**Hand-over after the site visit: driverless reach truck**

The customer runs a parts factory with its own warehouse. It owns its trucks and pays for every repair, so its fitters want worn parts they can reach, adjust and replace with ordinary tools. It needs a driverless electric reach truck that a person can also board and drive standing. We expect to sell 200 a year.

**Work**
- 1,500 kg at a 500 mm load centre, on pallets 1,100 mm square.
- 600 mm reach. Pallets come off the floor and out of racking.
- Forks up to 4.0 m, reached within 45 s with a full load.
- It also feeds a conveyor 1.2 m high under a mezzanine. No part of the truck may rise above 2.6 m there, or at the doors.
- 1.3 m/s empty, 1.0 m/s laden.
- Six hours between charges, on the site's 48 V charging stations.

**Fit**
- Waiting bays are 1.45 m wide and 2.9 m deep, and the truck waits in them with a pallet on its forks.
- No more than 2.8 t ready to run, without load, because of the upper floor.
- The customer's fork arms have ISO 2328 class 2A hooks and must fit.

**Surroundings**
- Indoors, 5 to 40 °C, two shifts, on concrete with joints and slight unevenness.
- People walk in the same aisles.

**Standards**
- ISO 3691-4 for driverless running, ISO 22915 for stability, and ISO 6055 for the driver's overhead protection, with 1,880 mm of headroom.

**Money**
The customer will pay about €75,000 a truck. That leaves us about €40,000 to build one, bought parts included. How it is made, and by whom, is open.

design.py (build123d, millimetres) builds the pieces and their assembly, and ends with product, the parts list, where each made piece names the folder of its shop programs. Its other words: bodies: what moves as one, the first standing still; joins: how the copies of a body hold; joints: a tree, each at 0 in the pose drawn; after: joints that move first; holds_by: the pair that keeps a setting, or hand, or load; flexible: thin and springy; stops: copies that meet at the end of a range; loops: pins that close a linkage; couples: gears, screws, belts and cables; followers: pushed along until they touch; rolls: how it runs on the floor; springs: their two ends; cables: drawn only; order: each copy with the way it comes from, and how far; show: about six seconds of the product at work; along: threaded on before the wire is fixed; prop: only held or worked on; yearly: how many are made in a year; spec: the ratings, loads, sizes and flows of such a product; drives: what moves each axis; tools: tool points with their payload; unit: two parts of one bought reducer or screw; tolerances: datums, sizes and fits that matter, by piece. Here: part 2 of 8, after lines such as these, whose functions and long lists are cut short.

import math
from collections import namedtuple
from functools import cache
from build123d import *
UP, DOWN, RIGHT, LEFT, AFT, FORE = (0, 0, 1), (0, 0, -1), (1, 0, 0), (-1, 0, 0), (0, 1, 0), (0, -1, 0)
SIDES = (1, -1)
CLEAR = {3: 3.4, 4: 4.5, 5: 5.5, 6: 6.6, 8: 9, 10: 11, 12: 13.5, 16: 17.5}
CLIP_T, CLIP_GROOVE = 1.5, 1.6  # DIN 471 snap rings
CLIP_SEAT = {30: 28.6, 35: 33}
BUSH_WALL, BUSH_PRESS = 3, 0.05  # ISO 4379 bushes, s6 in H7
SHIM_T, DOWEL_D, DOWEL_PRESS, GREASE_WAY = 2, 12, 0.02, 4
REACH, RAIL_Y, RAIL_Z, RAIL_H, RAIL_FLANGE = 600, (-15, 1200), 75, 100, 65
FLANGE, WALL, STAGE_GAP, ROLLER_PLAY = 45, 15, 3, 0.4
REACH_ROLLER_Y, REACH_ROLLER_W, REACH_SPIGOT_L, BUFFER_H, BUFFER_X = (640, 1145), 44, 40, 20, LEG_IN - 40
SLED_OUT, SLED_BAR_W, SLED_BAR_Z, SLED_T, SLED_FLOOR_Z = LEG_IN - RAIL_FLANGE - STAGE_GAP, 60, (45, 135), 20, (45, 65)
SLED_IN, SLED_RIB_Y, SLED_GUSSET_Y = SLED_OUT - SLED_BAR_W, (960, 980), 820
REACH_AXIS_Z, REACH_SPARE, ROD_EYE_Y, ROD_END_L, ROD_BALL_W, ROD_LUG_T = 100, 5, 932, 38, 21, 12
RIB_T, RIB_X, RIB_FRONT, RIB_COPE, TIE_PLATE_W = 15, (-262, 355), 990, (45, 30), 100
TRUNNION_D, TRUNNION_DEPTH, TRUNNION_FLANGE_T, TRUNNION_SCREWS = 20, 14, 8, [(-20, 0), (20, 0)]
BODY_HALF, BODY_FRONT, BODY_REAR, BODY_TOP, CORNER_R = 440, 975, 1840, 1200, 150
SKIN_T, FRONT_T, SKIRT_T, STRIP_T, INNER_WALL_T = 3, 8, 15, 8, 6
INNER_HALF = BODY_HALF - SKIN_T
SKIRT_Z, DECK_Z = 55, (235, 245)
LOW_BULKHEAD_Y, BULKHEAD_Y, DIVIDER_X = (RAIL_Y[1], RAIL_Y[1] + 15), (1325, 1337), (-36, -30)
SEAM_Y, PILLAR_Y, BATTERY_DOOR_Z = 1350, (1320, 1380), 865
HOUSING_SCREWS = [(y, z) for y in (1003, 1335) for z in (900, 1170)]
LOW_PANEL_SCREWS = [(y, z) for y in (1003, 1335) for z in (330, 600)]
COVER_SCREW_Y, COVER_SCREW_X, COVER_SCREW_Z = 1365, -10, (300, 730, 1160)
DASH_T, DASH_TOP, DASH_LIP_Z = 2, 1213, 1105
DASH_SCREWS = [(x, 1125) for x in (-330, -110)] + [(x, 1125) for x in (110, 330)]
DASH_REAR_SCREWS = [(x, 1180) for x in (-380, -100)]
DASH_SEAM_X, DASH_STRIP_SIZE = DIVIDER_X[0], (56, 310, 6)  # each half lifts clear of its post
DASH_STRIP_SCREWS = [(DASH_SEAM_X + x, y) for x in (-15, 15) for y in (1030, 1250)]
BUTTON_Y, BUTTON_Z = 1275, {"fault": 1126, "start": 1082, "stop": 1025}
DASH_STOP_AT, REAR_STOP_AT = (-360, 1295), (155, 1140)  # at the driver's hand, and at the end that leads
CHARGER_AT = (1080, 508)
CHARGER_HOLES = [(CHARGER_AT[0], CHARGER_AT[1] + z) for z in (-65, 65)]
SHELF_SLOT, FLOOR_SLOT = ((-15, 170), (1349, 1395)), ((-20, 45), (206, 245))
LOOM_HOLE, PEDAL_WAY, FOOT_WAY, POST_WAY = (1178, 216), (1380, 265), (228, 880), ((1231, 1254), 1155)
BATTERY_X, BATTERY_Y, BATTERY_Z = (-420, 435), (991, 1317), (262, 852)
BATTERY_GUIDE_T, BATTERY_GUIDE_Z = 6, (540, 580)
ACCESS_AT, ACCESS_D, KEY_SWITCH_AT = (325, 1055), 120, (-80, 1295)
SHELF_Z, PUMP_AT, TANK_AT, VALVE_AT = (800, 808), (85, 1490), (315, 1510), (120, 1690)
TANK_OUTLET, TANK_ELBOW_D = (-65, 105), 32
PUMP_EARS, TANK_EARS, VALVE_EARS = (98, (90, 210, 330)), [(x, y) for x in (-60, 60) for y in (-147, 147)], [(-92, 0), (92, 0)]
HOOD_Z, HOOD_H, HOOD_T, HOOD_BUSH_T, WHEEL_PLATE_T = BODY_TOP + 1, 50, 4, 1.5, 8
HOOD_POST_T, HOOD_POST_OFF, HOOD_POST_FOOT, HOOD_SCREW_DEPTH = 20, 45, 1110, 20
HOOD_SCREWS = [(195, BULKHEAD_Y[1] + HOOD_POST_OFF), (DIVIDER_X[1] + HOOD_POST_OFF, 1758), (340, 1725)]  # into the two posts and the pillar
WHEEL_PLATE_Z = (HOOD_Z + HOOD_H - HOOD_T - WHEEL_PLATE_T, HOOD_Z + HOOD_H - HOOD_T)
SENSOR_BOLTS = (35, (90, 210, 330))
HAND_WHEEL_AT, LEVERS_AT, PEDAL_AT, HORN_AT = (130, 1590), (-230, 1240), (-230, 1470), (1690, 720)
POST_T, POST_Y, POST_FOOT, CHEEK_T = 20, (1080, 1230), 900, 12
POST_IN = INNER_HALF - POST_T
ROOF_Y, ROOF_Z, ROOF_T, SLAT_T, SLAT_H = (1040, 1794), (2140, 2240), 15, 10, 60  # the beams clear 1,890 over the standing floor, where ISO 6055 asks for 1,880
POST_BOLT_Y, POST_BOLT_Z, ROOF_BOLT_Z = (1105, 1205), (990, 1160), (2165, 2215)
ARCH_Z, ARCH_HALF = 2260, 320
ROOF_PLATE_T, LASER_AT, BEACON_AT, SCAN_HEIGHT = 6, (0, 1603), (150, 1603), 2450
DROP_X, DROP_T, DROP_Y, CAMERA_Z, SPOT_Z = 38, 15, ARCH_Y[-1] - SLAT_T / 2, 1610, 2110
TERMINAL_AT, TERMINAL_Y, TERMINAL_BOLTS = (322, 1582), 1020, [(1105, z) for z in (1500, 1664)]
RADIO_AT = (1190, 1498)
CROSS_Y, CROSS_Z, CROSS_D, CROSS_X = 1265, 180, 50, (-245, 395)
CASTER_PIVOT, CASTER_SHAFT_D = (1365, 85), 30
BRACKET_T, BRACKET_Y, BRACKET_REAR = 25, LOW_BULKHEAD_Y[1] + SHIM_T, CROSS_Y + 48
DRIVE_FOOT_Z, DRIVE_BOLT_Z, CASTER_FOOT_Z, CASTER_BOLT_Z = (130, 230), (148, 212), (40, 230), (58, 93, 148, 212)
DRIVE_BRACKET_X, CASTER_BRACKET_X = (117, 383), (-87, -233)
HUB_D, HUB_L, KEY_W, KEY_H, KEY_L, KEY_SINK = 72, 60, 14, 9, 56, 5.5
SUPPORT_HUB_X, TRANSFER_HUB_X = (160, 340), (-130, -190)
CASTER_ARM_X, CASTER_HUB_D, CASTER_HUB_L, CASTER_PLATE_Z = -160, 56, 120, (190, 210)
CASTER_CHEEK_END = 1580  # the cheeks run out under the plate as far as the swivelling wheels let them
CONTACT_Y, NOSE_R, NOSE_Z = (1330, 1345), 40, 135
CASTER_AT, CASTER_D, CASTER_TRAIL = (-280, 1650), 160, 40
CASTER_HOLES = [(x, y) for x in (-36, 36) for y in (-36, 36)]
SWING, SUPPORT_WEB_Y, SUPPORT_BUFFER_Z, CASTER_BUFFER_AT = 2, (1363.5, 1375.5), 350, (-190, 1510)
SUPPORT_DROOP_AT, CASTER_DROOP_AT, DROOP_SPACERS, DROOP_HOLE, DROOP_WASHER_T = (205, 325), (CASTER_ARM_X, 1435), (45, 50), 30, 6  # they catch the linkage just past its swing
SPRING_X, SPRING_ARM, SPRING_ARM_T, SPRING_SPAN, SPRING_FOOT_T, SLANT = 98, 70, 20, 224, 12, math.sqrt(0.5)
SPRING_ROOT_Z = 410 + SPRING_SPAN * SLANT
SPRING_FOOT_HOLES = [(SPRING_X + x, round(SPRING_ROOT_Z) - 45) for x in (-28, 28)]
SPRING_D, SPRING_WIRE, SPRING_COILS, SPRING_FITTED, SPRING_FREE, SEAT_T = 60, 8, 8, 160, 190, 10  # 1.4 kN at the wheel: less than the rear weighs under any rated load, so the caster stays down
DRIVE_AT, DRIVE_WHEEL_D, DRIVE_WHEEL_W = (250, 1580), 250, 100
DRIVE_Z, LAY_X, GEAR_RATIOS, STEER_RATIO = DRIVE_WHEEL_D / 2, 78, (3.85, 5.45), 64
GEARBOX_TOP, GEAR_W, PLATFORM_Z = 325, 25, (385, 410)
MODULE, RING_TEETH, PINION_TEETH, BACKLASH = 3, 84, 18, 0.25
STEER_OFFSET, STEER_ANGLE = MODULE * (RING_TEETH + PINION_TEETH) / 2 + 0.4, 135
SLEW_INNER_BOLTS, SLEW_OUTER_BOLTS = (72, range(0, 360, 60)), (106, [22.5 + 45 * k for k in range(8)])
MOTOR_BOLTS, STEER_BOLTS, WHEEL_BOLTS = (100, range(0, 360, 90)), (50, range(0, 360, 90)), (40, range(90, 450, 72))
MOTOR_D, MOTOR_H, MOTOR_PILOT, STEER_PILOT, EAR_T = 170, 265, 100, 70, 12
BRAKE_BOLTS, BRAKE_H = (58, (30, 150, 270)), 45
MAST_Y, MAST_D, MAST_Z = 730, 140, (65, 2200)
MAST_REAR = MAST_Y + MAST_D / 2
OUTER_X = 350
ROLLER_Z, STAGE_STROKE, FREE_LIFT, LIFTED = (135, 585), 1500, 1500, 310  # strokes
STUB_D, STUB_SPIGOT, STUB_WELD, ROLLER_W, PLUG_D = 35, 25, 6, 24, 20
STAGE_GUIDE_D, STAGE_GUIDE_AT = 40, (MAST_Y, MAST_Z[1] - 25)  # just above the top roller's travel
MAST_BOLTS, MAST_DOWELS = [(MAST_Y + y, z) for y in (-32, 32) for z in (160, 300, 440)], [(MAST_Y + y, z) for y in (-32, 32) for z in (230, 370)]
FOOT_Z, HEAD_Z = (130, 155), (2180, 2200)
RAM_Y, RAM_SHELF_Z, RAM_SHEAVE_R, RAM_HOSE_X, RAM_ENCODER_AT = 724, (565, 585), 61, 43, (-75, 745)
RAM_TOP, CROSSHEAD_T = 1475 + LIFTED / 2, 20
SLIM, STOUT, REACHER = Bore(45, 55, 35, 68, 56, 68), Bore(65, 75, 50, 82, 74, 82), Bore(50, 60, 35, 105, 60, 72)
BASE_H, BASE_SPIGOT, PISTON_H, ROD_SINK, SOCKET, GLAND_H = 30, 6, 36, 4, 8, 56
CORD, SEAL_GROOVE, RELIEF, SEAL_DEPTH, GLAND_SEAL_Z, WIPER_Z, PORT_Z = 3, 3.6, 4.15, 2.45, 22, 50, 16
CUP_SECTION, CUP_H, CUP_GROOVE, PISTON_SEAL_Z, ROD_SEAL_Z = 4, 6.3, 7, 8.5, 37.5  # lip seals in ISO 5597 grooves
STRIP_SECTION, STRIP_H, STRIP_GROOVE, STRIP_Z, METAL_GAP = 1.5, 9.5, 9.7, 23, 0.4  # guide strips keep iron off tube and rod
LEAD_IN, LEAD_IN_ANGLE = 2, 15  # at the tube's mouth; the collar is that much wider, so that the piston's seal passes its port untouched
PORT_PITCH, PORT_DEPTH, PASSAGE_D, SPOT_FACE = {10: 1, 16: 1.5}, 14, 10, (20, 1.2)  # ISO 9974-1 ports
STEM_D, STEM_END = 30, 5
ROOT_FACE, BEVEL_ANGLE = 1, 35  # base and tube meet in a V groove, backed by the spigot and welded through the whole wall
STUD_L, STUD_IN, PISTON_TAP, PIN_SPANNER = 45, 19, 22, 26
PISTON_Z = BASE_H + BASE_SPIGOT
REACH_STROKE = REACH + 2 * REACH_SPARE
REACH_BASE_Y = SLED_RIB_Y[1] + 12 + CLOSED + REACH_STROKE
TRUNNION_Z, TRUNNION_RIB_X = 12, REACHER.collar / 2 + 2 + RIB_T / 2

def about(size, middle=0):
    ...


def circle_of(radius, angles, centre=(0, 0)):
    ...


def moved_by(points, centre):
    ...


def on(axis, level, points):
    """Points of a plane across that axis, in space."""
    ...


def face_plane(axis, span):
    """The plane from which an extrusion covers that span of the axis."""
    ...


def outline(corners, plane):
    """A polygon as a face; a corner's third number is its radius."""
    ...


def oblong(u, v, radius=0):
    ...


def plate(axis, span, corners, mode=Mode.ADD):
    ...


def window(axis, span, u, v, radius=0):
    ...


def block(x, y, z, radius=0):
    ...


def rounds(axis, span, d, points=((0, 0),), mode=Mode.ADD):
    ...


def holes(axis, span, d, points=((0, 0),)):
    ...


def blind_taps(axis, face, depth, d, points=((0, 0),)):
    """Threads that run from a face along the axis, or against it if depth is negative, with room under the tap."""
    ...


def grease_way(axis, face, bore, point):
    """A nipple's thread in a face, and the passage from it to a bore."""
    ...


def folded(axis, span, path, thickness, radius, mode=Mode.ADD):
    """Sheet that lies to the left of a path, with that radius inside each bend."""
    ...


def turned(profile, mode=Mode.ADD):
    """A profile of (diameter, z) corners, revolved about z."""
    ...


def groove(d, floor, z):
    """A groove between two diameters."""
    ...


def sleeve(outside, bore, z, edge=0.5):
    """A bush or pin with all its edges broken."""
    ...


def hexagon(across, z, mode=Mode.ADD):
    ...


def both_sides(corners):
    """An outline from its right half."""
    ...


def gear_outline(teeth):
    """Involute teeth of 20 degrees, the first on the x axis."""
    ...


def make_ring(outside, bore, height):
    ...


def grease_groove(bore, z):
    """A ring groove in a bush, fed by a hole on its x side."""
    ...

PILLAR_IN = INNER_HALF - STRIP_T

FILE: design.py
@cache
def make_battery_guide():
    with BuildPart() as guide:
        block(about(820), about(BATTERY_GUIDE_T), BATTERY_GUIDE_Z)
    return guide.part


@cache
def make_pump_shelf():
    with BuildPart() as shelf:
        plate("z", SHELF_Z, [(DIVIDER_X[1], BULKHEAD_Y[1]), (420, BULKHEAD_Y[1]), (420, 1785, 110), (DIVIDER_X[1], 1785)])
        holes("z", SHELF_Z, 140, [PUMP_AT])
        window("z", SHELF_Z, *SHELF_SLOT, 8)
        holes("z", SHELF_Z, TANK_ELBOW_D + 8, moved_by([TANK_OUTLET], TANK_AT))
        holes("z", SHELF_Z, 8, circle_of(*PUMP_EARS, PUMP_AT) + moved_by(TANK_EARS, TANK_AT) + moved_by(VALVE_EARS, VALVE_AT))
    return shelf.part


@cache
def make_hood_pillar():
    height = WHEEL_PLATE_Z[0] - SHELF_Z[1]
    with BuildPart() as pillar:
        rounds("z", (0, height), 16)
        blind_taps("z", height, -HOOD_SCREW_DEPTH, 8)
    return pillar.part


@cache
def make_hood_post():
    """Welded on edge to a wall, which lies at y = 0; it reaches up inside the hood"""
    (near, far), top, under_rim = about(30, HOOD_POST_OFF), WHEEL_PLATE_Z[0], BODY_TOP - 5
    with BuildPart() as post:
        plate("x", about(HOOD_POST_T), [(0, HOOD_POST_FOOT), (15, HOOD_POST_FOOT, 8), (far, under_rim - 15, 20), (far, top), (near, top), (near, under_rim, 8), (0, under_rim)])
        blind_taps("z", top, -HOOD_SCREW_DEPTH, 8, [(0, HOOD_POST_OFF)])
    return post.part


@cache
def make_wheel_plate():
    """It carries the steering wheel, the driver's handhold, to bulkhead, divider and pump shelf; the hood only covers it"""
    (front, left, right), wheel = HOOD_SCREWS, HAND_WHEEL_AT
    with BuildPart() as carrier:
        with BuildSketch(face_plane("z", WHEEL_PLATE_Z)):
            with Locations(front, left, right):
                Circle(16)
            with Locations(wheel):
                Circle(70)
            make_hull()
        extrude(amount=WHEEL_PLATE_T)
        holes("z", WHEEL_PLATE_Z, CLEAR[8], HOOD_SCREWS)
        holes("z", WHEEL_PLATE_Z, CLEAR[5], circle_of(*SENSOR_BOLTS, wheel))
        holes("z", WHEEL_PLATE_Z, 16, [wheel])
    return carrier.part


# ---------------------------------------------------------------- covers

def side_outline(bottom, rear):
    top = DASH_TOP + 2
    return [(BODY_FRONT - DASH_T, bottom, 4), (rear, bottom, 2), (rear, top, 12), (BODY_FRONT - DASH_T, top, 25)]


@cache
def make_signal_housing():
    span = about(SKIN_T)
    with BuildPart() as housing:
        plate("x", span, side_outline(BATTERY_DOOR_Z, SEAM_Y - 1))
        holes("x", span, CLEAR[6], HOUSING_SCREWS)
        holes("x", span, 22.3, [(BUTTON_Y, z) for z in BUTTON_Z.values()])  # IEC 60947-5-1 panel holes
    return housing.part


@cache
def make_side_panel():
    span = about(SKIN_T)
    with BuildPart() as panel:
        plate("x", span, side_outline(DECK_Z[1] + 1, PILLAR_Y[1] - 1))
        holes("x", span, CLEAR[6], HOUSING_SCREWS + LOW_PANEL_SCREWS + CHARGER_HOLES)
        holes("x", span, 22.3, [(BUTTON_Y, BUTTON_Z["stop"])])
        holes("x", span, 40, [CHARGER_AT])
        with BuildSketch(face_plane("x", span)):  # air crosses the cells and takes their gas away
            with Locations((1215, BATTERY_Z[1] - 10)), GridLocations(0, 18, 1, 3):
                SlotOverall(150, 8)
        extrude(amount=SKIN_T, mode=Mode.SUBTRACT)
    return panel.part


@cache
def make_motor_cover():
    rear = (BODY_REAR - SKIN_T, BODY_REAR)
    with BuildPart() as cover:
        folded("z", (DECK_Z[1] + 1, BODY_TOP), [(BODY_HALF, SEAM_Y + 1), (BODY_HALF, BODY_REAR), (DIVIDER_X[0] + 10, BODY_REAR)], SKIN_T, CORNER_R - SKIN_T)
        holes("x", (INNER_HALF, BODY_HALF), CLEAR[6], [(COVER_SCREW_Y, z) for z in COVER_SCREW_Z])
        holes("y", rear, CLEAR[6], [(COVER_SCREW_X, z) for z in COVER_SCREW_Z])
        holes("y", rear, 22.3, [REAR_STOP_AT])
        with BuildSketch(face_plane("y", rear)):  # vents
            with Locations((155, 520), (155, 1000)), GridLocations(0, 20, 1, 9):
                SlotOverall(200, 8)
        extrude(amount=SKIN_T, mode=Mode.SUBTRACT)
    return cover.part


DASH_FRONT, DASH_REAR, DASH_Z = (BODY_FRONT - DASH_T, BODY_FRONT), (BULKHEAD_Y[1], BULKHEAD_Y[1] + DASH_T), (DASH_TOP - DASH_T, DASH_TOP)


def dash_half(side):
    """The lid of the controllers' well from the seam to one side, notched round its post."""
    span = sorted((DASH_SEAM_X + side, side * (INNER_HALF - 0.5)))
    own = lambda points: [point for point in points if span[0] < point[0] < span[1]]
    folded("x", span, [(DASH_REAR[1], BODY_TOP - 35), (DASH_REAR[1], DASH_TOP), (DASH_FRONT[0], DASH_TOP), (DASH_FRONT[0], DASH_LIP_Z)], DASH_T, 10)
    window("z", DASH_Z, sorted((side * (POST_IN - 1), side * BODY_HALF)), (POST_Y[0] - 1, POST_WAY[0][1]))
    window("y", DASH_REAR, span if side > 0 else (-BODY_HALF, 1 - PILLAR_IN), (BODY_TOP - 40, BODY_TOP + 0.5))
    holes("y", DASH_FRONT, CLEAR[6], own(DASH_SCREWS))
    holes("z", DASH_Z, CLEAR[6], own(DASH_STRIP_SCREWS))


@cache
def make_dash():
    with BuildPart() as dash:
        dash_half(-1)
        holes("y", DASH_REAR, CLEAR[6], DASH_REAR_SCREWS)
        holes("z", DASH_Z, CLEAR[5], moved_by([(-70, 0), (70, 0)], LEVERS_AT))
        holes("z", DASH_Z, 20, [LEVERS_AT])
        holes("z", DASH_Z, 22.3, [KEY_SWITCH_AT, DASH_STOP_AT])
    return dash.part


@cache
def make_service_lid():
    with BuildPart() as lid:
        dash_half(1)
        holes("z", DASH_Z, ACCESS_D, [ACCESS_AT])  # a hand reaches the fuses
    return lid.part


@cache
def make_dash_strip():
    width, length, thickness = DASH_STRIP_SIZE
    span = (DASH_Z[0] - thickness, DASH_Z[0])
    with BuildPart() as strip:
        block(about(width, DASH_SEAM_X), about(length, (DASH_FRONT[0] + DASH_REAR[1]) / 2), span, 6)
        holes("z", span, 6, DASH_STRIP_SCREWS)
    return strip.part


def hood_body(wall):
    """The hood's outside, or with a wall its inside, standing on z = 0."""
    x, y = (DIVIDER_X[0] + wall, BODY_HALF - wall), (BULKHEAD_Y[1] + 3 + wall, BODY_REAR - wall)
    with BuildPart() as body:
        extrude(outline([(x[0], y[0], 40 - wall), (x[1], y[0], 40 - wall), (x[1], y[1], CORNER_R - wall), (x[0], y[1], 40 - wall)], Plane.XY), HOOD_H - wall, dir=UP, taper=6)
        fillet(body.faces().sort_by(Axis.Z)[-1].edges(), 26 - wall)
    return body.part


@cache
def make_hood():
    top = (HOOD_H - HOOD_T - 1, HOOD_H)
    with BuildPart() as hood:
        add(hood_body(0))
        add(hood_body(HOOD_T), mode=Mode.SUBTRACT)
        holes("z", top, 14, HOOD_SCREWS)
        holes("z", top, 13, circle_of(*SENSOR_BOLTS, HAND_WHEEL_AT))
        holes("z", top, 16, [HAND_WHEEL_AT])
    return hood.part


@cache
def make_flanged_bush(bore, outside, length, flange, thickness):
    with BuildPart() as bush:
        turned([(bore, -length), (outside, -length), (outside, 0), (flange, 0), (flange, thickness), (bore, thickness)])
    return bush.part


@cache
def make_floor_mat():
    left, rear, span = -BODY_HALF + 10, BODY_REAR - 10, (DECK_Z[1], DECK_Z[1] + 5)
    with BuildPart() as mat:
        plate("z", span, [(left, PILLAR_Y[1] + 10, 8), (DIVIDER_X[0] - 6, PILLAR_Y[1] + 10, 8), (DIVIDER_X[0] - 6, rear, 8), (left, rear, CORNER_R - 10)])
        window("z", span, about(156, PEDAL_AT[0]), about(126, PEDAL_AT[1]), 12)
    return mat.part


# ---------------------------------------------------------------- overhead guard

RADIO_HOLES = moved_by([(0, -64), (0, 64)], RADIO_AT)
VESA = [(x, z) for x in (-50, 50) for z in (-50, 50)]
TERMINAL_T = 4
ROOF_BOLTS, ROOF_IN, ARCH_TOP = [(y, z) for y in POST_BOLT_Y for z in ROOF_BOLT_Z], POST_IN - ROOF_T, ARCH_Z + SLAT_H
LASER_HOLES, BEACON_HOLES = circle_of(62, (0, 120, 240)), circle_of(44, (90, 270))


def guard_post(more):
    span = about(POST_T)
    with BuildPart() as post:
        plate("x", span, oblong(POST_Y, (POST_FOOT, ROOF_Z[1])))
        holes("x", span, 12, [(y, z) for y in POST_BOLT_Y for z in POST_BOLT_Z])
        holes("x", span, 16, ROOF_BOLTS)
        for d, points in more:
            holes("x", span, d, points)
    return post.part


@cache
def make_guard_post_left():
    return guard_post([])


@cache
def make_guard_post_right():
    return guard_post([(8, TERMINAL_BOLTS), (5, RADIO_HOLES)])


@cache
def make_roof_beam():
    """The pair yields at 43 kN over the driver, so the 5.4 kJ drop of ISO 6055 leaves 1,750 above the floor plate."""
    span = about(ROOF_T)
    with BuildPart() as beam:
        plate("x", span, oblong(ROOF_Y, ROOF_Z))
        holes("x", span, CLEAR[16], ROOF_BOLTS)
    return beam.part


@cache
def make_roof_slat():
    with BuildPart() as slat:
        block(about(2 * ROOF_IN), about(SLAT_T), (ROOF_Z[1] - SLAT_H, ROOF_Z[1]))
    return slat.part


@cache
def make_roof_arch():
    foot = ROOF_Z[0] + 20
    with BuildPart() as arch:
        plate("y", about(SLAT_T), both_sides([(ARCH_HALF, ARCH_Z, 25), (ROOF_IN - 30, foot, 5), (ROOF_IN, foot), (ROOF_IN, ROOF_Z[1]), (ARCH_HALF + 25, ARCH_TOP, 50)]))
    return arch.part


@cache
def make_roof_plate():
    span = (ARCH_TOP, ARCH_TOP + ROOF_PLATE_T)
    with BuildPart() as roof:
        block(about(420), about(150, LASER_AT[1]), span, 10)
        holes("z", span, 6, moved_by(LASER_HOLES, LASER_AT) + moved_by(BEACON_HOLES, BEACON_AT))
        holes("z", span, 20, [LASER_AT, BEACON_AT])
    return roof.part


@cache
def make_drop_bar():
    span = (DROP_Y - DROP_T, DROP_Y)
    with BuildPart() as bar:
        plate("y", span, oblong(about(60, DROP_X), (CAMERA_Z - 35, ARCH_TOP - 10)))
        holes("y", span, CLEAR[6], [(DROP_X + x, z) for x in (-15, 15) for z in (CAMERA_Z, SPOT_Z)])
    return bar.part


@cache
def make_terminal_bracket():
    side, front = (INNER_HALF, INNER_HALF + TERMINAL_T), (TERMINAL_Y - TERMINAL_T, TERMINAL_Y)
    with BuildPart() as bracket:
        folded("z", about(260, TERMINAL_AT[1]), [(TERMINAL_AT[0] - 92, front[0]), (side[1], front[0]), (side[1], 1130)], TERMINAL_T, 5)
        holes("x", side, CLEAR[8], TERMINAL_BOLTS)
        holes("y", front, CLEAR[5], moved_by(VESA, TERMINAL_AT))  # VESA 100
    return bracket.part


# ---------------------------------------------------------------- rear linkage

CROSS = (CROSS_Y, CROSS_Z)
STEER_AT = circle_of(STEER_OFFSET, [STEER_ANGLE], DRIVE_AT)[0]


def shaft_bracket(foot, lower_edge, bolts):
    span = about(BRACKET_T)
    plate("x", span, [(BRACKET_Y, foot[0]), *lower_edge, (BRACKET_REAR, foot[1], 40), (BRACKET_Y, foot[1])])
    holes("x", span, CROSS_D + 2 * BUSH_WALL, [CROSS])
    blind_taps("y", BRACKET_Y, 22, 12, [(0, z) for z in bolts])


@cache
def make_drive_bracket():
    under = DRIVE_FOOT_Z[0]
    with BuildPart() as bracket:
        shaft_bracket(DRIVE_FOOT_Z, [(BRACKET_REAR, under, 40)], DRIVE_BOLT_Z)
        grease_way("z", under, CROSS_Z, (0, CROSS_Y))
    return bracket.part


@cache
def make_caster_bracket():
    """Its foot reaches below the caster shaft, whose pull then passes between the screws."""
    under, (y, z) = CASTER_FOOT_Z[0], CASTER_PIVOT
    with BuildPart() as bracket:
        shaft_bracket(CASTER_FOOT_Z, [(y + 36, under, 30), (y + 36, z + 32, 30), (BRACKET_REAR, z + 55, 25)], CASTER_BOLT_Z)
        holes("x", about(BRACKET_T), CASTER_SHAFT_D, [CASTER_PIVOT])
        grease_way("y", BRACKET_REAR, CROSS_Y, (0, CROSS_Z))
    return bracket.part


def foot_shim(foot, bolts):
    """The brackets are threaded on the shaft, which lines them up; each is then packed to the welded bulkhead with shims of the thickness that it needs."""
    span = (LOW_BULKHEAD_Y[1], BRACKET_Y)
    with BuildPart() as shim:
        plate("y", span, oblong(about(BRACKET_T), foot, 2))
        holes("y", span, CLEAR[12], [(0, z) for z in bolts])
    return shim.part


@cache
def make_bracket_shim():
    return foot_shim(DRIVE_FOOT_Z, DRIVE_BOLT_Z)


@cache
def make_caster_shim():
    return foot_shim(CASTER_FOOT_Z, CASTER_BOLT_Z)


@cache
def make_cross_shaft_bush():
    with BuildPart() as bush:
        add(make_ring(CROSS_D + 2 * BUSH_WALL + BUSH_PRESS, CROSS_D + 0.1, BRACKET_T))
        grease_groove(CROSS_D, BRACKET_T / 2)
    return bush.part


@cache
def make_cross_shaft():
    with BuildPart() as shaft:
        sleeve(CROSS_D - 0.05, 0, CROSS_X, 1.5)
        for side in SIDES:
            with BuildSketch(Plane.YZ.offset(side * (CROSS_D / 2 - KEY_SINK))):  # DIN 6885 keyways, two for each hub
                with Locations(*[(0, x) for x in SUPPORT_HUB_X + TRANSFER_HUB_X]):
                    SlotOverall(KEY_L, KEY_W, rotation=90)
            extrude(amount=side * KEY_H, mode=Mode.SUBTRACT)
    return shaft.part


HUB_KEYWAY, HUB_SCREW_Z = CROSS_D / 2 + 3.8, 21


@cache
def make_shaft_hub():
    with BuildPart() as hub:
        sleeve(HUB_D - 0.1, CROSS_D, about(HUB_L), 1)
        window("z", about(HUB_L), about(KEY_W), about(2 * HUB_KEYWAY))
        holes("x", (-HUB_D / 2, 0), 8, [(0, HUB_SCREW_Z)])
    return hub.part


@cache
def make_support_cheek():
    span, front, rear = about(BRACKET_T), 1352, 1440
    with BuildPart() as cheek:
        plate("x", span, [(CROSS_Y - 48, CROSS_Z - 48, 46), (rear, CROSS_Z - 48, 70), (rear, PLATFORM_Z[0]), (front, PLATFORM_Z[0]), (front, CROSS_Z + 46, 12), (CROSS_Y - 48, CROSS_Z + 46, 46)])
        holes("x", span, HUB_D, [CROSS])
    return cheek.part


@cache
def make_support_web():
    with BuildPart() as web:
        plate("y", SUPPORT_WEB_Y, oblong((SUPPORT_HUB_X[0] + BRACKET_T / 2, SUPPORT_HUB_X[1] - BRACKET_T / 2), (220, PLATFORM_Z[0])))
        holes("y", SUPPORT_WEB_Y, DROOP_HOLE, [SUPPORT_DROOP_AT])
    return web.part


@cache
def make_drive_platform():
    x, y = DRIVE_AT
    with BuildPart() as platform:
        plate("z", PLATFORM_Z, [(x - 122, 1350, 15), (x + 128, 1350, 15), (x + 128, y + 128, 110), (x - 10, y + 128, 60), (x - 80, y + 174, 50), (x - 186, y + 174, 62),
                                (x - 186, y - 115, 20), (x - 122, y - 170, 30)])
        holes("z", PLATFORM_Z, MOTOR_PILOT, [DRIVE_AT])
        holes("z", PLATFORM_Z, STEER_PILOT, [STEER_AT])
        holes("z", PLATFORM_Z, CLEAR[10], circle_of(*SLEW_OUTER_BOLTS, DRIVE_AT))
        holes("z", PLATFORM_Z, 10, circle_of(*MOTOR_BOLTS, DRIVE_AT))
        holes("z", PLATFORM_Z, 8, circle_of(*STEER_BOLTS, STEER_AT))
    return platform.part


@cache
def make_transfer_arm():
    """Its nose presses the contact plate with 20 kN, at 850 MPa, and is greased by brush."""
    span = about(BRACKET_T)
    with BuildPart() as arm:
        with BuildSketch(face_plane("x", span)):
            with Locations(CROSS):
                Circle(48)
            with Locations((CONTACT_Y[0] - NOSE_R, NOSE_Z)):
                Circle(NOSE_R)
            make_hull()
        extrude(amount=BRACKET_T)
        holes("x", span, HUB_D, [CROSS])
    return arm.part


@cache
def make_caster_hub():
    with BuildPart() as hub:
        sleeve(CASTER_HUB_D - 0.1, CASTER_SHAFT_D + 2 * BUSH_WALL, about(CASTER_HUB_L), 1)
        holes("x", (0, CASTER_HUB_D), 6)  # grease fills the room between the bushes
    return hub.part


@cache
def make_caster_cheek():
    (y, z), span, top = CASTER_PIVOT, about(20), CASTER_PLATE_Z[0]
    with BuildPart() as cheek:
        plate("x", span, [(y - 40, z - 40, 38), (y + 32, z - 40, 30), (CASTER_CHEEK_END, top - 15, 10), (CASTER_CHEEK_END, top), (CONTACT_Y[1], top), (CONTACT_Y[1], z + 35), (y - 40, z + 20, 20)])
        holes("x", span, CASTER_HUB_D, [CASTER_PIVOT])
    return cheek.part


@cache
def make_contact_plate():
    with BuildPart() as contact:
        plate("y", CONTACT_Y, oblong(about(116, CASTER_ARM_X), (NOSE_Z - 13, CASTER_PLATE_Z[0]), 3))
    return contact.part


@cache
def make_caster_plate():
    (x, y), arm = CASTER_AT, CASTER_ARM_X
    with BuildPart() as top:
        plate("z", CASTER_PLATE_Z, [(arm - 58, CONTACT_Y[1], 5), (arm + 58, CONTACT_Y[1], 5), (arm + 58, CASTER_CHEEK_END + 35, 80), (x + 62, y + 62, 40), (x - 62, y + 62, 30), (x - 62, y - 70, 40), (arm - 58, y - 200, 60)])
        holes("z", CASTER_PLATE_Z, CLEAR[10], moved_by(CASTER_HOLES, CASTER_AT))
        holes("z", CASTER_PLATE_Z, DROOP_HOLE, [CASTER_DROOP_AT])
    return top.part


def grooved_pin(d, between, play=0.05):
    """A pin with a snap ring groove on each side of a width."""
    with BuildPart() as pin:
        sleeve(d - play, 0, about(between + 10), 1)
        for side in SIDES:
            groove(d, CLIP_SEAT[d], sorted((side * between / 2, side * (between / 2 + CLIP_GROOVE))))
    return pin.part


CASTER_SHAFT_GRIP = CASTER_BRACKET_X[0] - CASTER_BRACKET_X[1] + BRACKET_T + 0.6


@cache
def make_caster_shaft():
    return grooved_pin(CASTER_SHAFT_D, CASTER_SHAFT_GRIP)


@cache
def make_spring_arm():
    """A flat bar with a mitred root; the thread lies on z."""
    half = SPRING_ARM_T / 2
    with BuildPart() as arm:
        plate("x", about(50), [(-SPRING_ARM + half, -half), (25, -half), (25, half), (-SPRING_ARM - half, half)])
        holes("z", about(SPRING_ARM_T), 16)
    return arm.part


@cache
def make_spring_foot():
    span, z = (BULKHEAD_Y[1], BULKHEAD_Y[1] + SPRING_FOOT_T), round(SPRING_ROOT_Z)
    with BuildPart() as foot:
        plate("y", span, oblong(about(96, SPRING_X), (z - 68, z + 30), 8))
        holes("y", span, CLEAR[12], SPRING_FOOT_HOLES)
    return foot.part


@cache
def make_spring_seat():
    spigot = SPRING_D - 2 * SPRING_WIRE - 2
    with BuildPart() as seat:
        turned([(0, 6), (16.5, 6), (16.5, 0), (SPRING_D + 1, 0), (SPRING_D + 2, 0.5), (SPRING_D + 2, SEAT_T), (spigot, SEAT_T), (spigot, SEAT_T + 10), (spigot - 4, SEAT_T + 12), (0, SEAT_T + 12)])
    return seat.part


@cache
def make_drive_spring():
    return make_ring(SPRING_D, SPRING_D - 2 * SPRING_WIRE, SPRING_FITTED)


@cache
def make_caster_mount():
    span = (CASTER_PLATE_Z[0] - 16, CASTER_PLATE_Z[0])
    with BuildPart() as mount:
        block(about(100), about(100), span, 12)
        turned([(0, span[0]), (50, span[0]), (50, span[0] + 5), (64, span[0] + 5), (64, span[1] - 4), (0, span[1] - 4)], Mode.SUBTRACT)
        holes("z", span, 10, CASTER_HOLES)
    return mount.part


@cache
def make_caster_swivel():
    under, z = CASTER_PLATE_Z[0] - 16, CASTER_D / 2
    with BuildPart() as swivel:
        turned([(0, under - 10), (84, under - 10), (84, under - 0.1), (49.9, under - 0.1), (49.9, under + 5.1), (63.9, under + 5.1), (63.9, under + 11.9), (0, under + 11.9)])
        plate("x", about(37.6), [(-28, under - 10), (30, under - 10), (CASTER_TRAIL + 28, z + 5, 30), (CASTER_TRAIL + 28, z - 28, 20), (CASTER_TRAIL - 28, z - 28, 22)])
        holes("x", about(37.6), 25, [(CASTER_TRAIL, z)])
    return swivel.part


@cache
def make_caster_wheels():
    side = [(24.9, 19), (50, 19), (50, 21), (CASTER_D, 21, 8), (CASTER_D, 76, 8), (125, 76), (120, 68), (45, 68), (45, 74), (0, 74)]
    with BuildPart() as wheels:
        turned(side + [(c[0], -c[1], *c[2:]) for c in side[::-1]])
    return wheels.part


# ---------------------------------------------------------------- drive and steering unit

HELICAL_Z, LAY_WHEEL_D, INPUT_D, WHEEL_FACE = (278, 304), 123, 32, 20
TERMINAL_BOX_TOP, TERMINAL_BOX_ANGLE, STEER_MOTOR_H = 200, 315, 250
SPIGOT_D, SPIGOT_TOP, SLEW_TRACK_D, COUPLING = 100, GEARBOX_TOP + GEAR_W + 10, 180, 14


@cache
def make_gearbox():
    with BuildPart() as case:
        plate("x", (54, 112), [(-80, DRIVE_Z - 80, 78), (80, DRIVE_Z - 80, 78), (80, DRIVE_Z + 30, 60), (52, 270), (-52, 270), (-80, DRIVE_Z + 30, 60)])
        rounds("z", (266, GEARBOX_TOP), 184)
        rounds("z", (266, GEARBOX_TOP - 3), 140, [(LAY_X, 0)])
        turned([(0, GEARBOX_TOP), (SPIGOT_D, GEARBOX_TOP), (SPIGOT_D, SPIGOT_TOP - 1), (SPIGOT_D - 2, SPIGOT_TOP), (0, SPIGOT_TOP)])  # it centres ring gear and slewing ring
        holes("z", (HELICAL_Z[0] - 0.1, HELICAL_Z[1] + 0.1), LAY_WHEEL_D + 4, [(LAY_X, 0)])
        holes("z", (HELICAL_Z[0] - 0.1, HELICAL_Z[1] + 0.1), INPUT_D + 4)
        holes("z", (HELICAL_Z[0], SPIGOT_TOP), 25)
        holes("z", (DRIVE_Z + 40, HELICAL_Z[0]), 25, [(LAY_X, 0)])
        holes("x", (90.9, 103.1), 140, [(0, DRIVE_Z)])
        holes("x", (54, 103), 45, [(0, DRIVE_Z)])
        holes("z", (GEARBOX_TOP - 18, GEARBOX_TOP), 10, circle_of(*SLEW_INNER_BOLTS))
    return case.part


@cache
def make_input_pinion():
    with BuildPart() as pinion:
        rounds("z", HELICAL_Z, INPUT_D)
        rounds("z", (HELICAL_Z[1], PLATFORM_Z[0] + 5), 24.9)
        window("z", (PLATFORM_Z[0] - 15, PLATFORM_Z[0] + 5), about(COUPLING + 0.2), about(COUPLING + 0.2))
    return pinion.part


@cache
def make_lay_shaft():
    with BuildPart() as shaft:
        turned([(0, DRIVE_Z + 44), (19, DRIVE_Z + 44), (24.9, DRIVE_Z + 66), (24.9, HELICAL_Z[0]), (LAY_WHEEL_D, HELICAL_Z[0]), (LAY_WHEEL_D, HELICAL_Z[1]), (0, HELICAL_Z[1])])
    return shaft.part


@cache
def make_wheel_shaft():
    """Hub flange, shaft and crown wheel."""
    with BuildPart() as shaft:
        turned([(0, 8), (49.9, 8), (49.9, WHEEL_FACE), (110, WHEEL_FACE), (110, 44), (44.9, 44), (44.9, 91), (136, 91), (136, 103), (0, 103)])
        holes("z", (WHEEL_FACE, 44), 12, circle_of(*WHEEL_BOLTS))
    return shaft.part


@cache
def make_drive_wheel():
    half = DRIVE_WHEEL_W / 2
    with BuildPart() as wheel:
        turned([(50, 5), (140, 5, 8), (165, -half), (200, -half), (202, 2 - half), (DRIVE_WHEEL_D, 4 - half, 8), (DRIVE_WHEEL_D, half - 4, 8), (202, half - 2), (200, half),
                (165, half), (150, WHEEL_FACE, 8), (50, WHEEL_FACE)])
        holes("z", (0, WHEEL_FACE), CLEAR[12], circle_of(*WHEEL_BOLTS))
    return wheel.part


@cache
def make_ring_gear():
    span = (0, GEAR_W)
    with BuildPart() as gear:
        extrude(gear_outline(RING_TEETH), GEAR_W, dir=UP)
        holes("z", span, SPIGOT_D + 0.05)
        holes("z", span, CLEAR[10], circle_of(*SLEW_INNER_BOLTS))
    return gear.part


PINION_BORE, PINION_KEY, PINION_W = 20, 6, GEAR_W + 4


@cache
def make_steer_pinion():
    span = (0, PINION_W)
    with BuildPart() as pinion:
        extrude(gear_outline(PINION_TEETH), PINION_W, dir=UP)
        holes("z", span, PINION_BORE)
        window("z", span, (0, PINION_BORE / 2 + 2.8), about(PINION_KEY))  # DIN 6885
    return pinion.part


def slewing_race(play):
    """The ball track that holds the two rings together."""
    d = SLEW_TRACK_D + play
    return [(d, 6), (d, 13), (d + 10, 18), (d, 23), (d, 30)]


SLEW_H = PLATFORM_Z[0] - GEARBOX_TOP - GEAR_W


@cache
def make_slewing_inner():
    with BuildPart() as ring:
        turned([(SPIGOT_D + 0.05, 0), (SLEW_TRACK_D - 0.1, 0), *slewing_race(-0.1), (SPIGOT_D + 0.05, 30)])
        holes("z", (0, 30), CLEAR[10], circle_of(*SLEW_INNER_BOLTS))
        holes("z", (18, 30), 18, circle_of(*SLEW_INNER_BOLTS))
    return ring.part


@cache
def make_slewing_outer():
    with BuildPart() as ring:
        turned([*slewing_race(0), (SLEW_TRACK_D, SLEW_H), (240, SLEW_H), (240, 6)])
        holes("z", (SLEW_H - 24, SLEW_H), 10, circle_of(*SLEW_OUTER_BOLTS))
    return ring.part


@cache
def make_pilot_ring():
    """Pressed into the motor's bore from below, it centres the slewing ring on the motor."""
    rim, seat = SLEW_TRACK_D - 0.05, MOTOR_PILOT + 0.06
    with BuildPart() as ring:
        turned([(61, -4), (rim - 1.6, -4), (rim, -3.2), (rim, 0), (seat, 0), (seat, 11), (seat - 2, 12), (61, 12), (60, 11.5), (60, -3.5)])
    return ring.part


def cooling_slots(d, z, count):
    with Locations((0, 0, sum(z) / 2)), PolarLocations(d / 2, count):
        Box(10, 9, z[1] - z[0], mode=Mode.SUBTRACT)

def bolt_ears(bolts, d, thickness):
    radius, angles = bolts
    with BuildSketch() as ears:
        with PolarLocations(radius - 20, len(angles), angles[0]):
            SlotCenterToCenter(40, 2 * d + 6)
    extrude(ears.sketch, thickness)
    holes("z", (0, thickness), CLEAR[d], circle_of(*bolts))


@cache
def make_traction_motor():
    with BuildPart() as stator:
        turned([(0, -8), (MOTOR_PILOT - 0.05, -8), (MOTOR_PILOT - 0.05, 0), (MOTOR_D, 0), (MOTOR_D, 45), (MOTOR_D - 8, 45), (MOTOR_D - 8, 205), (MOTOR_D, 205), (MOTOR_D, MOTOR_H, 6), (0, MOTOR_H)])
        bolt_ears(MOTOR_BOLTS, 10, EAR_T)
        cooling_slots(MOTOR_D, (215, 250), 20)
        with Locations(*on("z", TERMINAL_BOX_TOP - 25, circle_of(91, [TERMINAL_BOX_ANGLE]))):
            Box(42, 70, 50, rotation=(0, 0, TERMINAL_BOX_ANGLE))
        holes("z", (-8, MOTOR_H), 25)
        holes("z", (59.9, 190.1), 96)
        holes("z", (MOTOR_H - 16, MOTOR_H), 6, circle_of(*BRAKE_BOLTS))
    return stator.part


@cache
def make_traction_rotor():
    coupling = PLATFORM_Z[0] + 5 - PLATFORM_Z[1]
    with BuildPart() as rotor:
        rounds("z", (coupling, MOTOR_H + 25), 24.9)
        rounds("z", (60, 190), 95)
        block(about(COUPLING), about(COUPLING), (coupling - 18, coupling))
        chamfer(rotor.faces().sort_by(Axis.Z)[0].edges(), 1)
    return rotor.part


@cache
def make_brake():
    with BuildPart() as brake:
        turned([(26, 0), (136, 0), (136, 8), (130, 8), (130, 16), (136, 16), (136, BRAKE_H, 2), (60, BRAKE_H), (60, BRAKE_H + 14, 3), (0, BRAKE_H + 14), (0, 30), (26, 30)])
        holes("z", (0, BRAKE_H), CLEAR[6], circle_of(*BRAKE_BOLTS))
    return brake.part


@cache
def make_steering_motor():
    with BuildPart() as case:
        turned([(0, -10), (STEER_PILOT - 0.05, -10), (STEER_PILOT - 0.05, 0), (80, 0), (80, 85), (85, 85), (85, 225, 2), (56, 225), (56, STEER_MOTOR_H, 4), (0, STEER_MOTOR_H)])
        bolt_ears(STEER_BOLTS, 8, EAR_T)
        cooling_slots(85, (190, 215), 12)
        holes("z", (-10, 60), 25)
        holes("z", (29.9, 60.1), 60)
        holes("z", (60, 222), 14)
        holes("z", (104.9, 180.1), 49)
    return case.part


@cache
def make_steering_rotor():
    with BuildPart() as rotor:
        rounds("z", (60.5, 220), 13.9)
        rounds("z", (105, 180), 48)
    return rotor.part


PINION_Z = GEARBOX_TOP - 2


@cache
def make_steering_shaft():
    tip = PINION_Z - PLATFORM_Z[1]
    with BuildPart() as shaft:
        turned([(0, tip + 0.5), (PINION_BORE - 0.02, tip + 0.5), (PINION_BORE - 0.02, tip + PINION_W), (24.9, tip + PINION_W), (24.9, 30), (59, 30), (59, 60), (0, 60)])
        block((0, PINION_BORE / 2 + 2.5), about(PINION_KEY), (tip + 3, tip + PINION_W - 3))
        holes("z", (tip, tip + 18), 6)
    return shaft.part


# ---------------------------------------------------------------- rollers' stubs and cylinders

STUB_END, PLUG_FLOOR, REACH_STUB_EXTRA = STAGE_GAP + ROLLER_W + 4, 16, REACH_ROLLER_W - ROLLER_W
PLUG_DISC_Z = (PLUG_FLOOR + 1, PLUG_FLOOR + 5)
PLUG_TIP = STAGE_GAP + FLANGE - WALL - 0.25


def stub_shaft(spigot, extra):
    """The roller's seat with its snap ring groove and the wear plug's pocket, on a spigot that lies below z = 0."""
    seat, clip, end, floor = STUB_D + 0.02, STAGE_GAP + ROLLER_W + extra, STUB_END + extra, PLUG_FLOOR + extra
    with BuildPart() as stub:
        turned([*spigot, (43, 0), (43, STAGE_GAP), (seat, STAGE_GAP), (seat, end - 0.8), (seat - 1.6, end), (PLUG_D + 1, end), (PLUG_D, end - 0.5), (PLUG_D, floor), (10, floor)])
        groove(seat, CLIP_SEAT[STUB_D], (clip, clip + CLIP_GROOVE))
    return stub.part


@cache
def make_roller_stub():
    return stub_shaft([(10, -WALL), (STUB_SPIGOT - 2.1, -WALL), (STUB_SPIGOT - 0.1, 1 - WALL), (STUB_SPIGOT - 0.1, 0)], 0)


@cache
def make_reach_stub():
    seat, back = STUB_D + 0.06, -REACH_SPIGOT_L
    return stub_shaft([(10, 9), (PLUG_D, 9), (PLUG_D, back), (seat - 2, back), (seat, back + 2), (seat, 0)], REACH_STUB_EXTRA)


@cache
def make_wear_plug():
    with BuildPart() as plug:
        sleeve(PLUG_D - 0.15, 0, (PLUG_DISC_Z[1], PLUG_TIP), 0.8)
    return plug.part


@cache
def make_plug_disc():
    """It spreads the set screw's push over the whole plug, which then bears 6 MPa at full side shift."""
    with BuildPart() as disc:
        rounds("z", PLUG_DISC_Z, PLUG_D - 0.4)
    return disc.part


@cache
def make_stage_guide():
    """Screwed into the top of a channel, whose web lies at z = 0."""
    with BuildPart() as guide:
        sleeve(STAGE_GUIDE_D, 0, (-PLUG_TIP, -SHIM_T), 1.5)
        blind_taps("z", -SHIM_T, -22, 8)
    return guide.part


@cache
def make_guide_shim():
    """Its thickness is chosen to leave the next stage 0.25 of play."""
    span = (-SHIM_T, 0)
    with BuildPart() as shim:
        rounds("z", span, STAGE_GUIDE_D)
        holes("z", span, CLEAR[8])
    return shim.part


def weld_bevel(size):
    """Where the root face ends, and how far the bevel falls back at the outside."""
    root = size.bore + 2 * ROOT_FACE
    return root, (size.tube - root) / 2 * math.tan(math.radians(BEVEL_ANGLE))


def barrel(size, stroke):
    length, slope, (root, bevel) = BASE_SPIGOT + PISTON_H + stroke, LEAD_IN / math.tan(math.radians(LEAD_IN_ANGLE)), weld_bevel(size)
    with BuildPart() as tube:
        turned([(size.bore, 0), (root, 0), (size.tube, bevel), (size.tube, length), (size.bore + 2 * LEAD_IN, length), (size.bore, length - slope)])
    return tube.part


def cylinder_base(size, shelf=0):
    """A base that stands on a shelf of that thickness has a stem through it, kept by a snap ring; so its port carries nothing but oil."""
    spigot, end, stem_d = size.bore - 0.1, -shelf - STEM_END if shelf else 0, STEM_D - 0.1
    stem, (root, bevel) = [(stem_d - 2, end), (stem_d, end + 1), (stem_d, 0)] if shelf else [], weld_bevel(size)
    with BuildPart() as base:
        turned([(PASSAGE_D, end), *stem, (size.tube - 2, 0), (size.tube, 1), (size.tube, BASE_H - bevel), (root, BASE_H), (spigot, BASE_H), (spigot, PISTON_Z - 1), (spigot - 2, PISTON_Z),
                (size.bore - 8, PISTON_Z), (size.bore - 8, PISTON_Z - 1), (PASSAGE_D, PISTON_Z - 1)])  # the recess lets oil under the seated piston
        if shelf:
            groove(stem_d, CLIP_SEAT[STEM_D], (-shelf - 0.3 - CLIP_GROOVE, -shelf - 0.3))
        holes("z", (end, end + PORT_DEPTH), 16)
        holes("z", (end, end + PORT_DEPTH + 2 * PORT_PITCH[16]), 16 - PORT_PITCH[16])
    return base.part


def cylinder_collar(size):
    """Welded over the tube's end, which lies at z = 0; the gland screws into it."""
    bore, top = size.bore + 2 * LEAD_IN, GLAND_H - 8
    with BuildPart() as collar:
        turned([(size.tube + 1.2, -SOCKET), (size.collar - 4, -SOCKET), (size.collar, 2 - SOCKET), (size.collar, top - 0.5), (size.collar - 1, top), (size.thread, top), (size.thread, 28),
                (bore + 2, 28), (bore, 25), (bore, 0), (size.tube + 0.2, 0), (size.tube + 0.2, 0.5 - SOCKET)])
        groove(size.thread + 0.6, size.thread - 1, (28, 28 + RELIEF))
        holes("x", (0, size.collar), 10, [(0, PORT_Z / 2)])
    return collar.part


def gland(size):
    bore, nose, land, top = size.rod + METAL_GAP, size.bore - 4, size.bore + 2 * LEAD_IN - 0.1, GLAND_H - 8
    with BuildPart() as guide:
        turned([(bore + 1, 0), (nose - 1, 0), (nose, 0.5), (nose, PORT_Z - 1), (land - 2, PORT_Z - 1), (land, PORT_Z), (land, 33), (size.thread - 3, 33), (size.thread, 34.5),
                (size.thread, top), (size.head, top), (size.head, GLAND_H - 1), (size.head - 2, GLAND_H), (bore + 1, GLAND_H), (bore, GLAND_H - 0.5), (bore, 0.5)])
        groove(land, land + 0.1 - 2 * SEAL_DEPTH, about(SEAL_GROOVE, GLAND_SEAL_Z))
        groove(size.thread, size.thread - 3, (top - RELIEF, top))
        groove(size.rod + 2 * STRIP_SECTION, bore, about(STRIP_GROOVE, STRIP_Z))
        groove(size.rod + 2 * CUP_SECTION, bore, about(CUP_GROOVE, ROD_SEAL_Z))
        groove(size.rod + 2 * SEAL_DEPTH, bore, about(SEAL_GROOVE, WIPER_Z))
        holes("z", (GLAND_H - 5, GLAND_H), 6, [(0, side * (size.rod + size.head) / 4) for side in SIDES])  # for a pin spanner
    return guide.part


def piston(size):
    """It is screwed onto a stud in the rod. Its thread is blind, so no oil can pass through it."""
    d, seat, floor = size.bore - METAL_GAP, size.rod + 0.05, PISTON_H - ROD_SINK
    with BuildPart() as head:
        turned([(0, 0), (d - 2, 0), (d, 1), (d, PISTON_H - 1), (d - 2, PISTON_H), (seat + 1, PISTON_H), (seat, PISTON_H - 0.5), (seat, floor), (0, floor)])
        groove(d, size.bore - 2 * CUP_SECTION, about(CUP_GROOVE, PISTON_SEAL_Z))
        groove(d, size.bore - 2 * STRIP_SECTION, about(STRIP_GROOVE, STRIP_Z))
        blind_taps("z", floor, -PISTON_TAP, 16)
        holes("z", (0, 4), 5, [(0, side * PIN_SPANNER / 2) for side in SIDES])
    return head.part


@cache
def make_piston_stud():
    with BuildPart() as stud:
        sleeve(16, 0, (0, STUD_L), 1)
    return stud.part


@cache
def make_cup_seal(bore):
    """Its lips look down, to the oil, and are drawn as far as they spread when free."""
    outside, (lips, heel) = bore + 2 * CUP_SECTION, about(CUP_H)
    with BuildPart() as seal:
        turned([(bore - 1, lips), (bore + 1.5, lips), (bore + CUP_SECTION, 0), (outside - 1.5, lips), (outside + 1, lips), (outside, 0), (outside, heel), (bore, heel), (bore, 0)])
    return seal.part


@cache
def make_compact_seal(bore):
    outside, (low, high) = bore + 2 * CUP_SECTION, about(CUP_H)
    with BuildPart() as seal:
        turned([(bore - 0.6, low), (outside - 1, low), (outside + 1, -1), (outside + 1, 1), (outside - 1, high), (bore - 0.6, high)])
    return seal.part


@cache
def make_guide_strip(outside, bore):
    with BuildPart() as strip:
        rounds("z", about(STRIP_H), outside)
        holes("z", about(STRIP_H), bore)
        window("z", about(STRIP_H), about(2), (0, outside))
    return strip.part


def make_piston_guide(size):
    return make_guide_strip(size.bore - 0.05, size.bore - 2 * STRIP_SECTION)


def make_rod_guide(size):
    return make_guide_strip(size.rod + 2 * STRIP_SECTION, size.rod + 0.05)


@cache
def make_wiper(rod):
    return make_ring(rod + 2 * SEAL_DEPTH, rod, CORD)


def piston_rod(size, length):
    with BuildPart() as rod:
        rounds("z", (0, length), size.rod)
        blind_taps("z", 0, 30, 16)
        blind_taps("z", length, -30, 16)
    return rod.part


ROD_Z = PISTON_Z + PISTON_H - ROD_SINK


@cache
def make_lift_barrel():
    return barrel(SLIM, STAGE_STROKE)


@cache
def make_reach_barrel():
    return barrel(REACHER, REACH_STROKE)


@cache
def make_ram_barrel():
    return barrel(STOUT, FREE_LIFT / 2)


@cache
def make_lift_rod():
    return piston_rod(SLIM, HEAD_Z[0] - FOOT_Z[1] - ROD_Z)


@cache
def make_reach_rod():
    return piston_rod(REACHER, REACH_BASE_Y - ROD_EYE_Y - ROD_END_L - ROD_Z - REACH_SPARE)


@cache
def make_ram_rod():
    return piston_rod(STOUT, RAM_TOP - LIFTED / 2 - RAM_SHELF_Z[1] - ROD_Z)


@cache
def make_cylinder_base():
    return cylinder_base(SLIM, FOOT_Z[1] - FOOT_Z[0])


@cache
def make_cylinder_collar():
    return cylinder_collar(SLIM)


@cache
def make_cylinder_gland():
    return gland(SLIM)


@cache
def make_cylinder_piston():
    return piston(SLIM)


@cache
def make_ram_base():
    return cylinder_base(STOUT, RAM_SHELF_Z[1] - RAM_SHELF_Z[0])


@cache
def make_ram_collar():
    return cylinder_collar(STOUT)


@cache
def make_ram_gland():
    return gland(STOUT)


@cache
def make_ram_piston():
    return piston(STOUT)


@cache
def make_reach_base():
    return cylinder_base(REACHER)


@cache
def make_reach_collar():
    """The cylinder swings on it, so nothing is welded along the honed tube."""
    radius = REACHER.collar / 2
    with BuildPart() as collar:
        add(cylinder_collar(REACHER))
        holes("x", (radius - SPOT_FACE[1], radius), SPOT_FACE[0], [(0, PORT_Z / 2)])
        for side in SIDES:
            holes("y", sorted((side * radius, side * (radius - TRUNNION_DEPTH))), TRUNNION_D, [(0, TRUNNION_Z)])
    return collar.part


@cache
def make_reach_gland():
    return gland(REACHER)


@cache
def make_reach_piston():
    return piston(REACHER)


@cache
def make_trunnion_pin():
    d, tip = TRUNNION_D - 0.05, REACHER.collar / 2 - TRUNNION_DEPTH + 0.5 - TRUNNION_RIB_X - RIB_T / 2
    with BuildPart() as pin:
        turned([(0, tip), (d - 2, tip), (d, tip + 1), (d, 0), (59, 0), (60, 0.5), (60, TRUNNION_FLANGE_T - 0.5), (59, TRUNNION_FLANGE_T), (0, TRUNNION_FLANGE_T)])
        holes("z", (0, TRUNNION_FLANGE_T), CLEAR[8], TRUNNION_SCREWS)
    return pin.part


@cache
def make_rod_end():
    """The rod's end lies at z = 0."""
    eye = [(0, ROD_END_L)]
    with BuildPart() as end:
        rounds("z", (-26, 14), 16)
        rounds("z", (14, ROD_END_L - 16), 14)
        rounds("y", about(15), 42, eye)
        rounds("y", about(ROD_BALL_W), 22, eye)
        holes("y", about(ROD_BALL_W), 16.1, eye)
    return end.part


@cache
def make_port_fitting(d, length):
    """A hollow screw with a seal under its head, which takes a hose or a filter."""
    with BuildPart() as fitting:
        rounds("z", (-length, 0), d)
        hexagon(1.5 * d + 1, (0, 1.3 * d))
        holes("z", (-length, d), d / 2)
    return fitting.part


# ---------------------------------------------------------------- reach carriage

CHEEK_IN, CHEEK_FRONT = OUTER_X + SHIM_T, MAST_Y - 62


@cache
def make_sled_side():
    span = about(SLED_BAR_W)
    with BuildPart() as side:
        plate("x", span, oblong((REACH_ROLLER_Y[0] - 36, REACH_ROLLER_Y[-1] + 36), SLED_BAR_Z))
        holes("x", span, STUB_D, [(y, RAIL_Z) for y in REACH_ROLLER_Y])
    return side.part


@cache
def make_sled_floor():
    """The outer channels stand on its two arms."""
    arm = OUTER_X - FLANGE
    with BuildPart() as floor:
        plate("z", SLED_FLOOR_Z, both_sides([(arm, MAST_REAR + 10, 6), (arm, CHEEK_FRONT, 5), (CHEEK_IN, CHEEK_FRONT), (CHEEK_IN, SLED_RIB_Y[1])]))
    return floor.part


@cache
def make_sled_rib():
    with BuildPart() as rib:
        plate("y", SLED_RIB_Y, oblong(about(2 * CHEEK_IN), (SLED_FLOOR_Z[1], 200)))
        holes("y", SLED_RIB_Y, 50, [(0, REACH_AXIS_Z)])
    return rib.part


@cache
def make_rod_lug():
    span, floor, top = about(ROD_LUG_T), SLED_FLOOR_Z[1], REACH_AXIS_Z + 24
    with BuildPart() as lug:
        plate("x", span, [(ROD_EYE_Y - 60, floor), (SLED_RIB_Y[0], floor), (SLED_RIB_Y[0], top), (ROD_EYE_Y - 20, top, 22)])
        holes("x", span, 16.5, [(ROD_EYE_Y, REACH_AXIS_Z)])
    return lug.part


@cache
def make_sled_cheek():
    span, foot = about(SLED_T), SLED_FLOOR_Z[0]
    with BuildPart() as cheek:
        plate("x", span, [(CHEEK_FRONT, foot), (SLED_RIB_Y[1], foot), (SLED_RIB_Y[1], 205, 10), (MAST_REAR + 5, 475, 40), (CHEEK_FRONT, 475, 30)])
        holes("x", span, CLEAR[16], MAST_BOLTS)
        holes("x", span, DOWEL_D - DOWEL_PRESS, MAST_DOWELS)
    return cheek.part
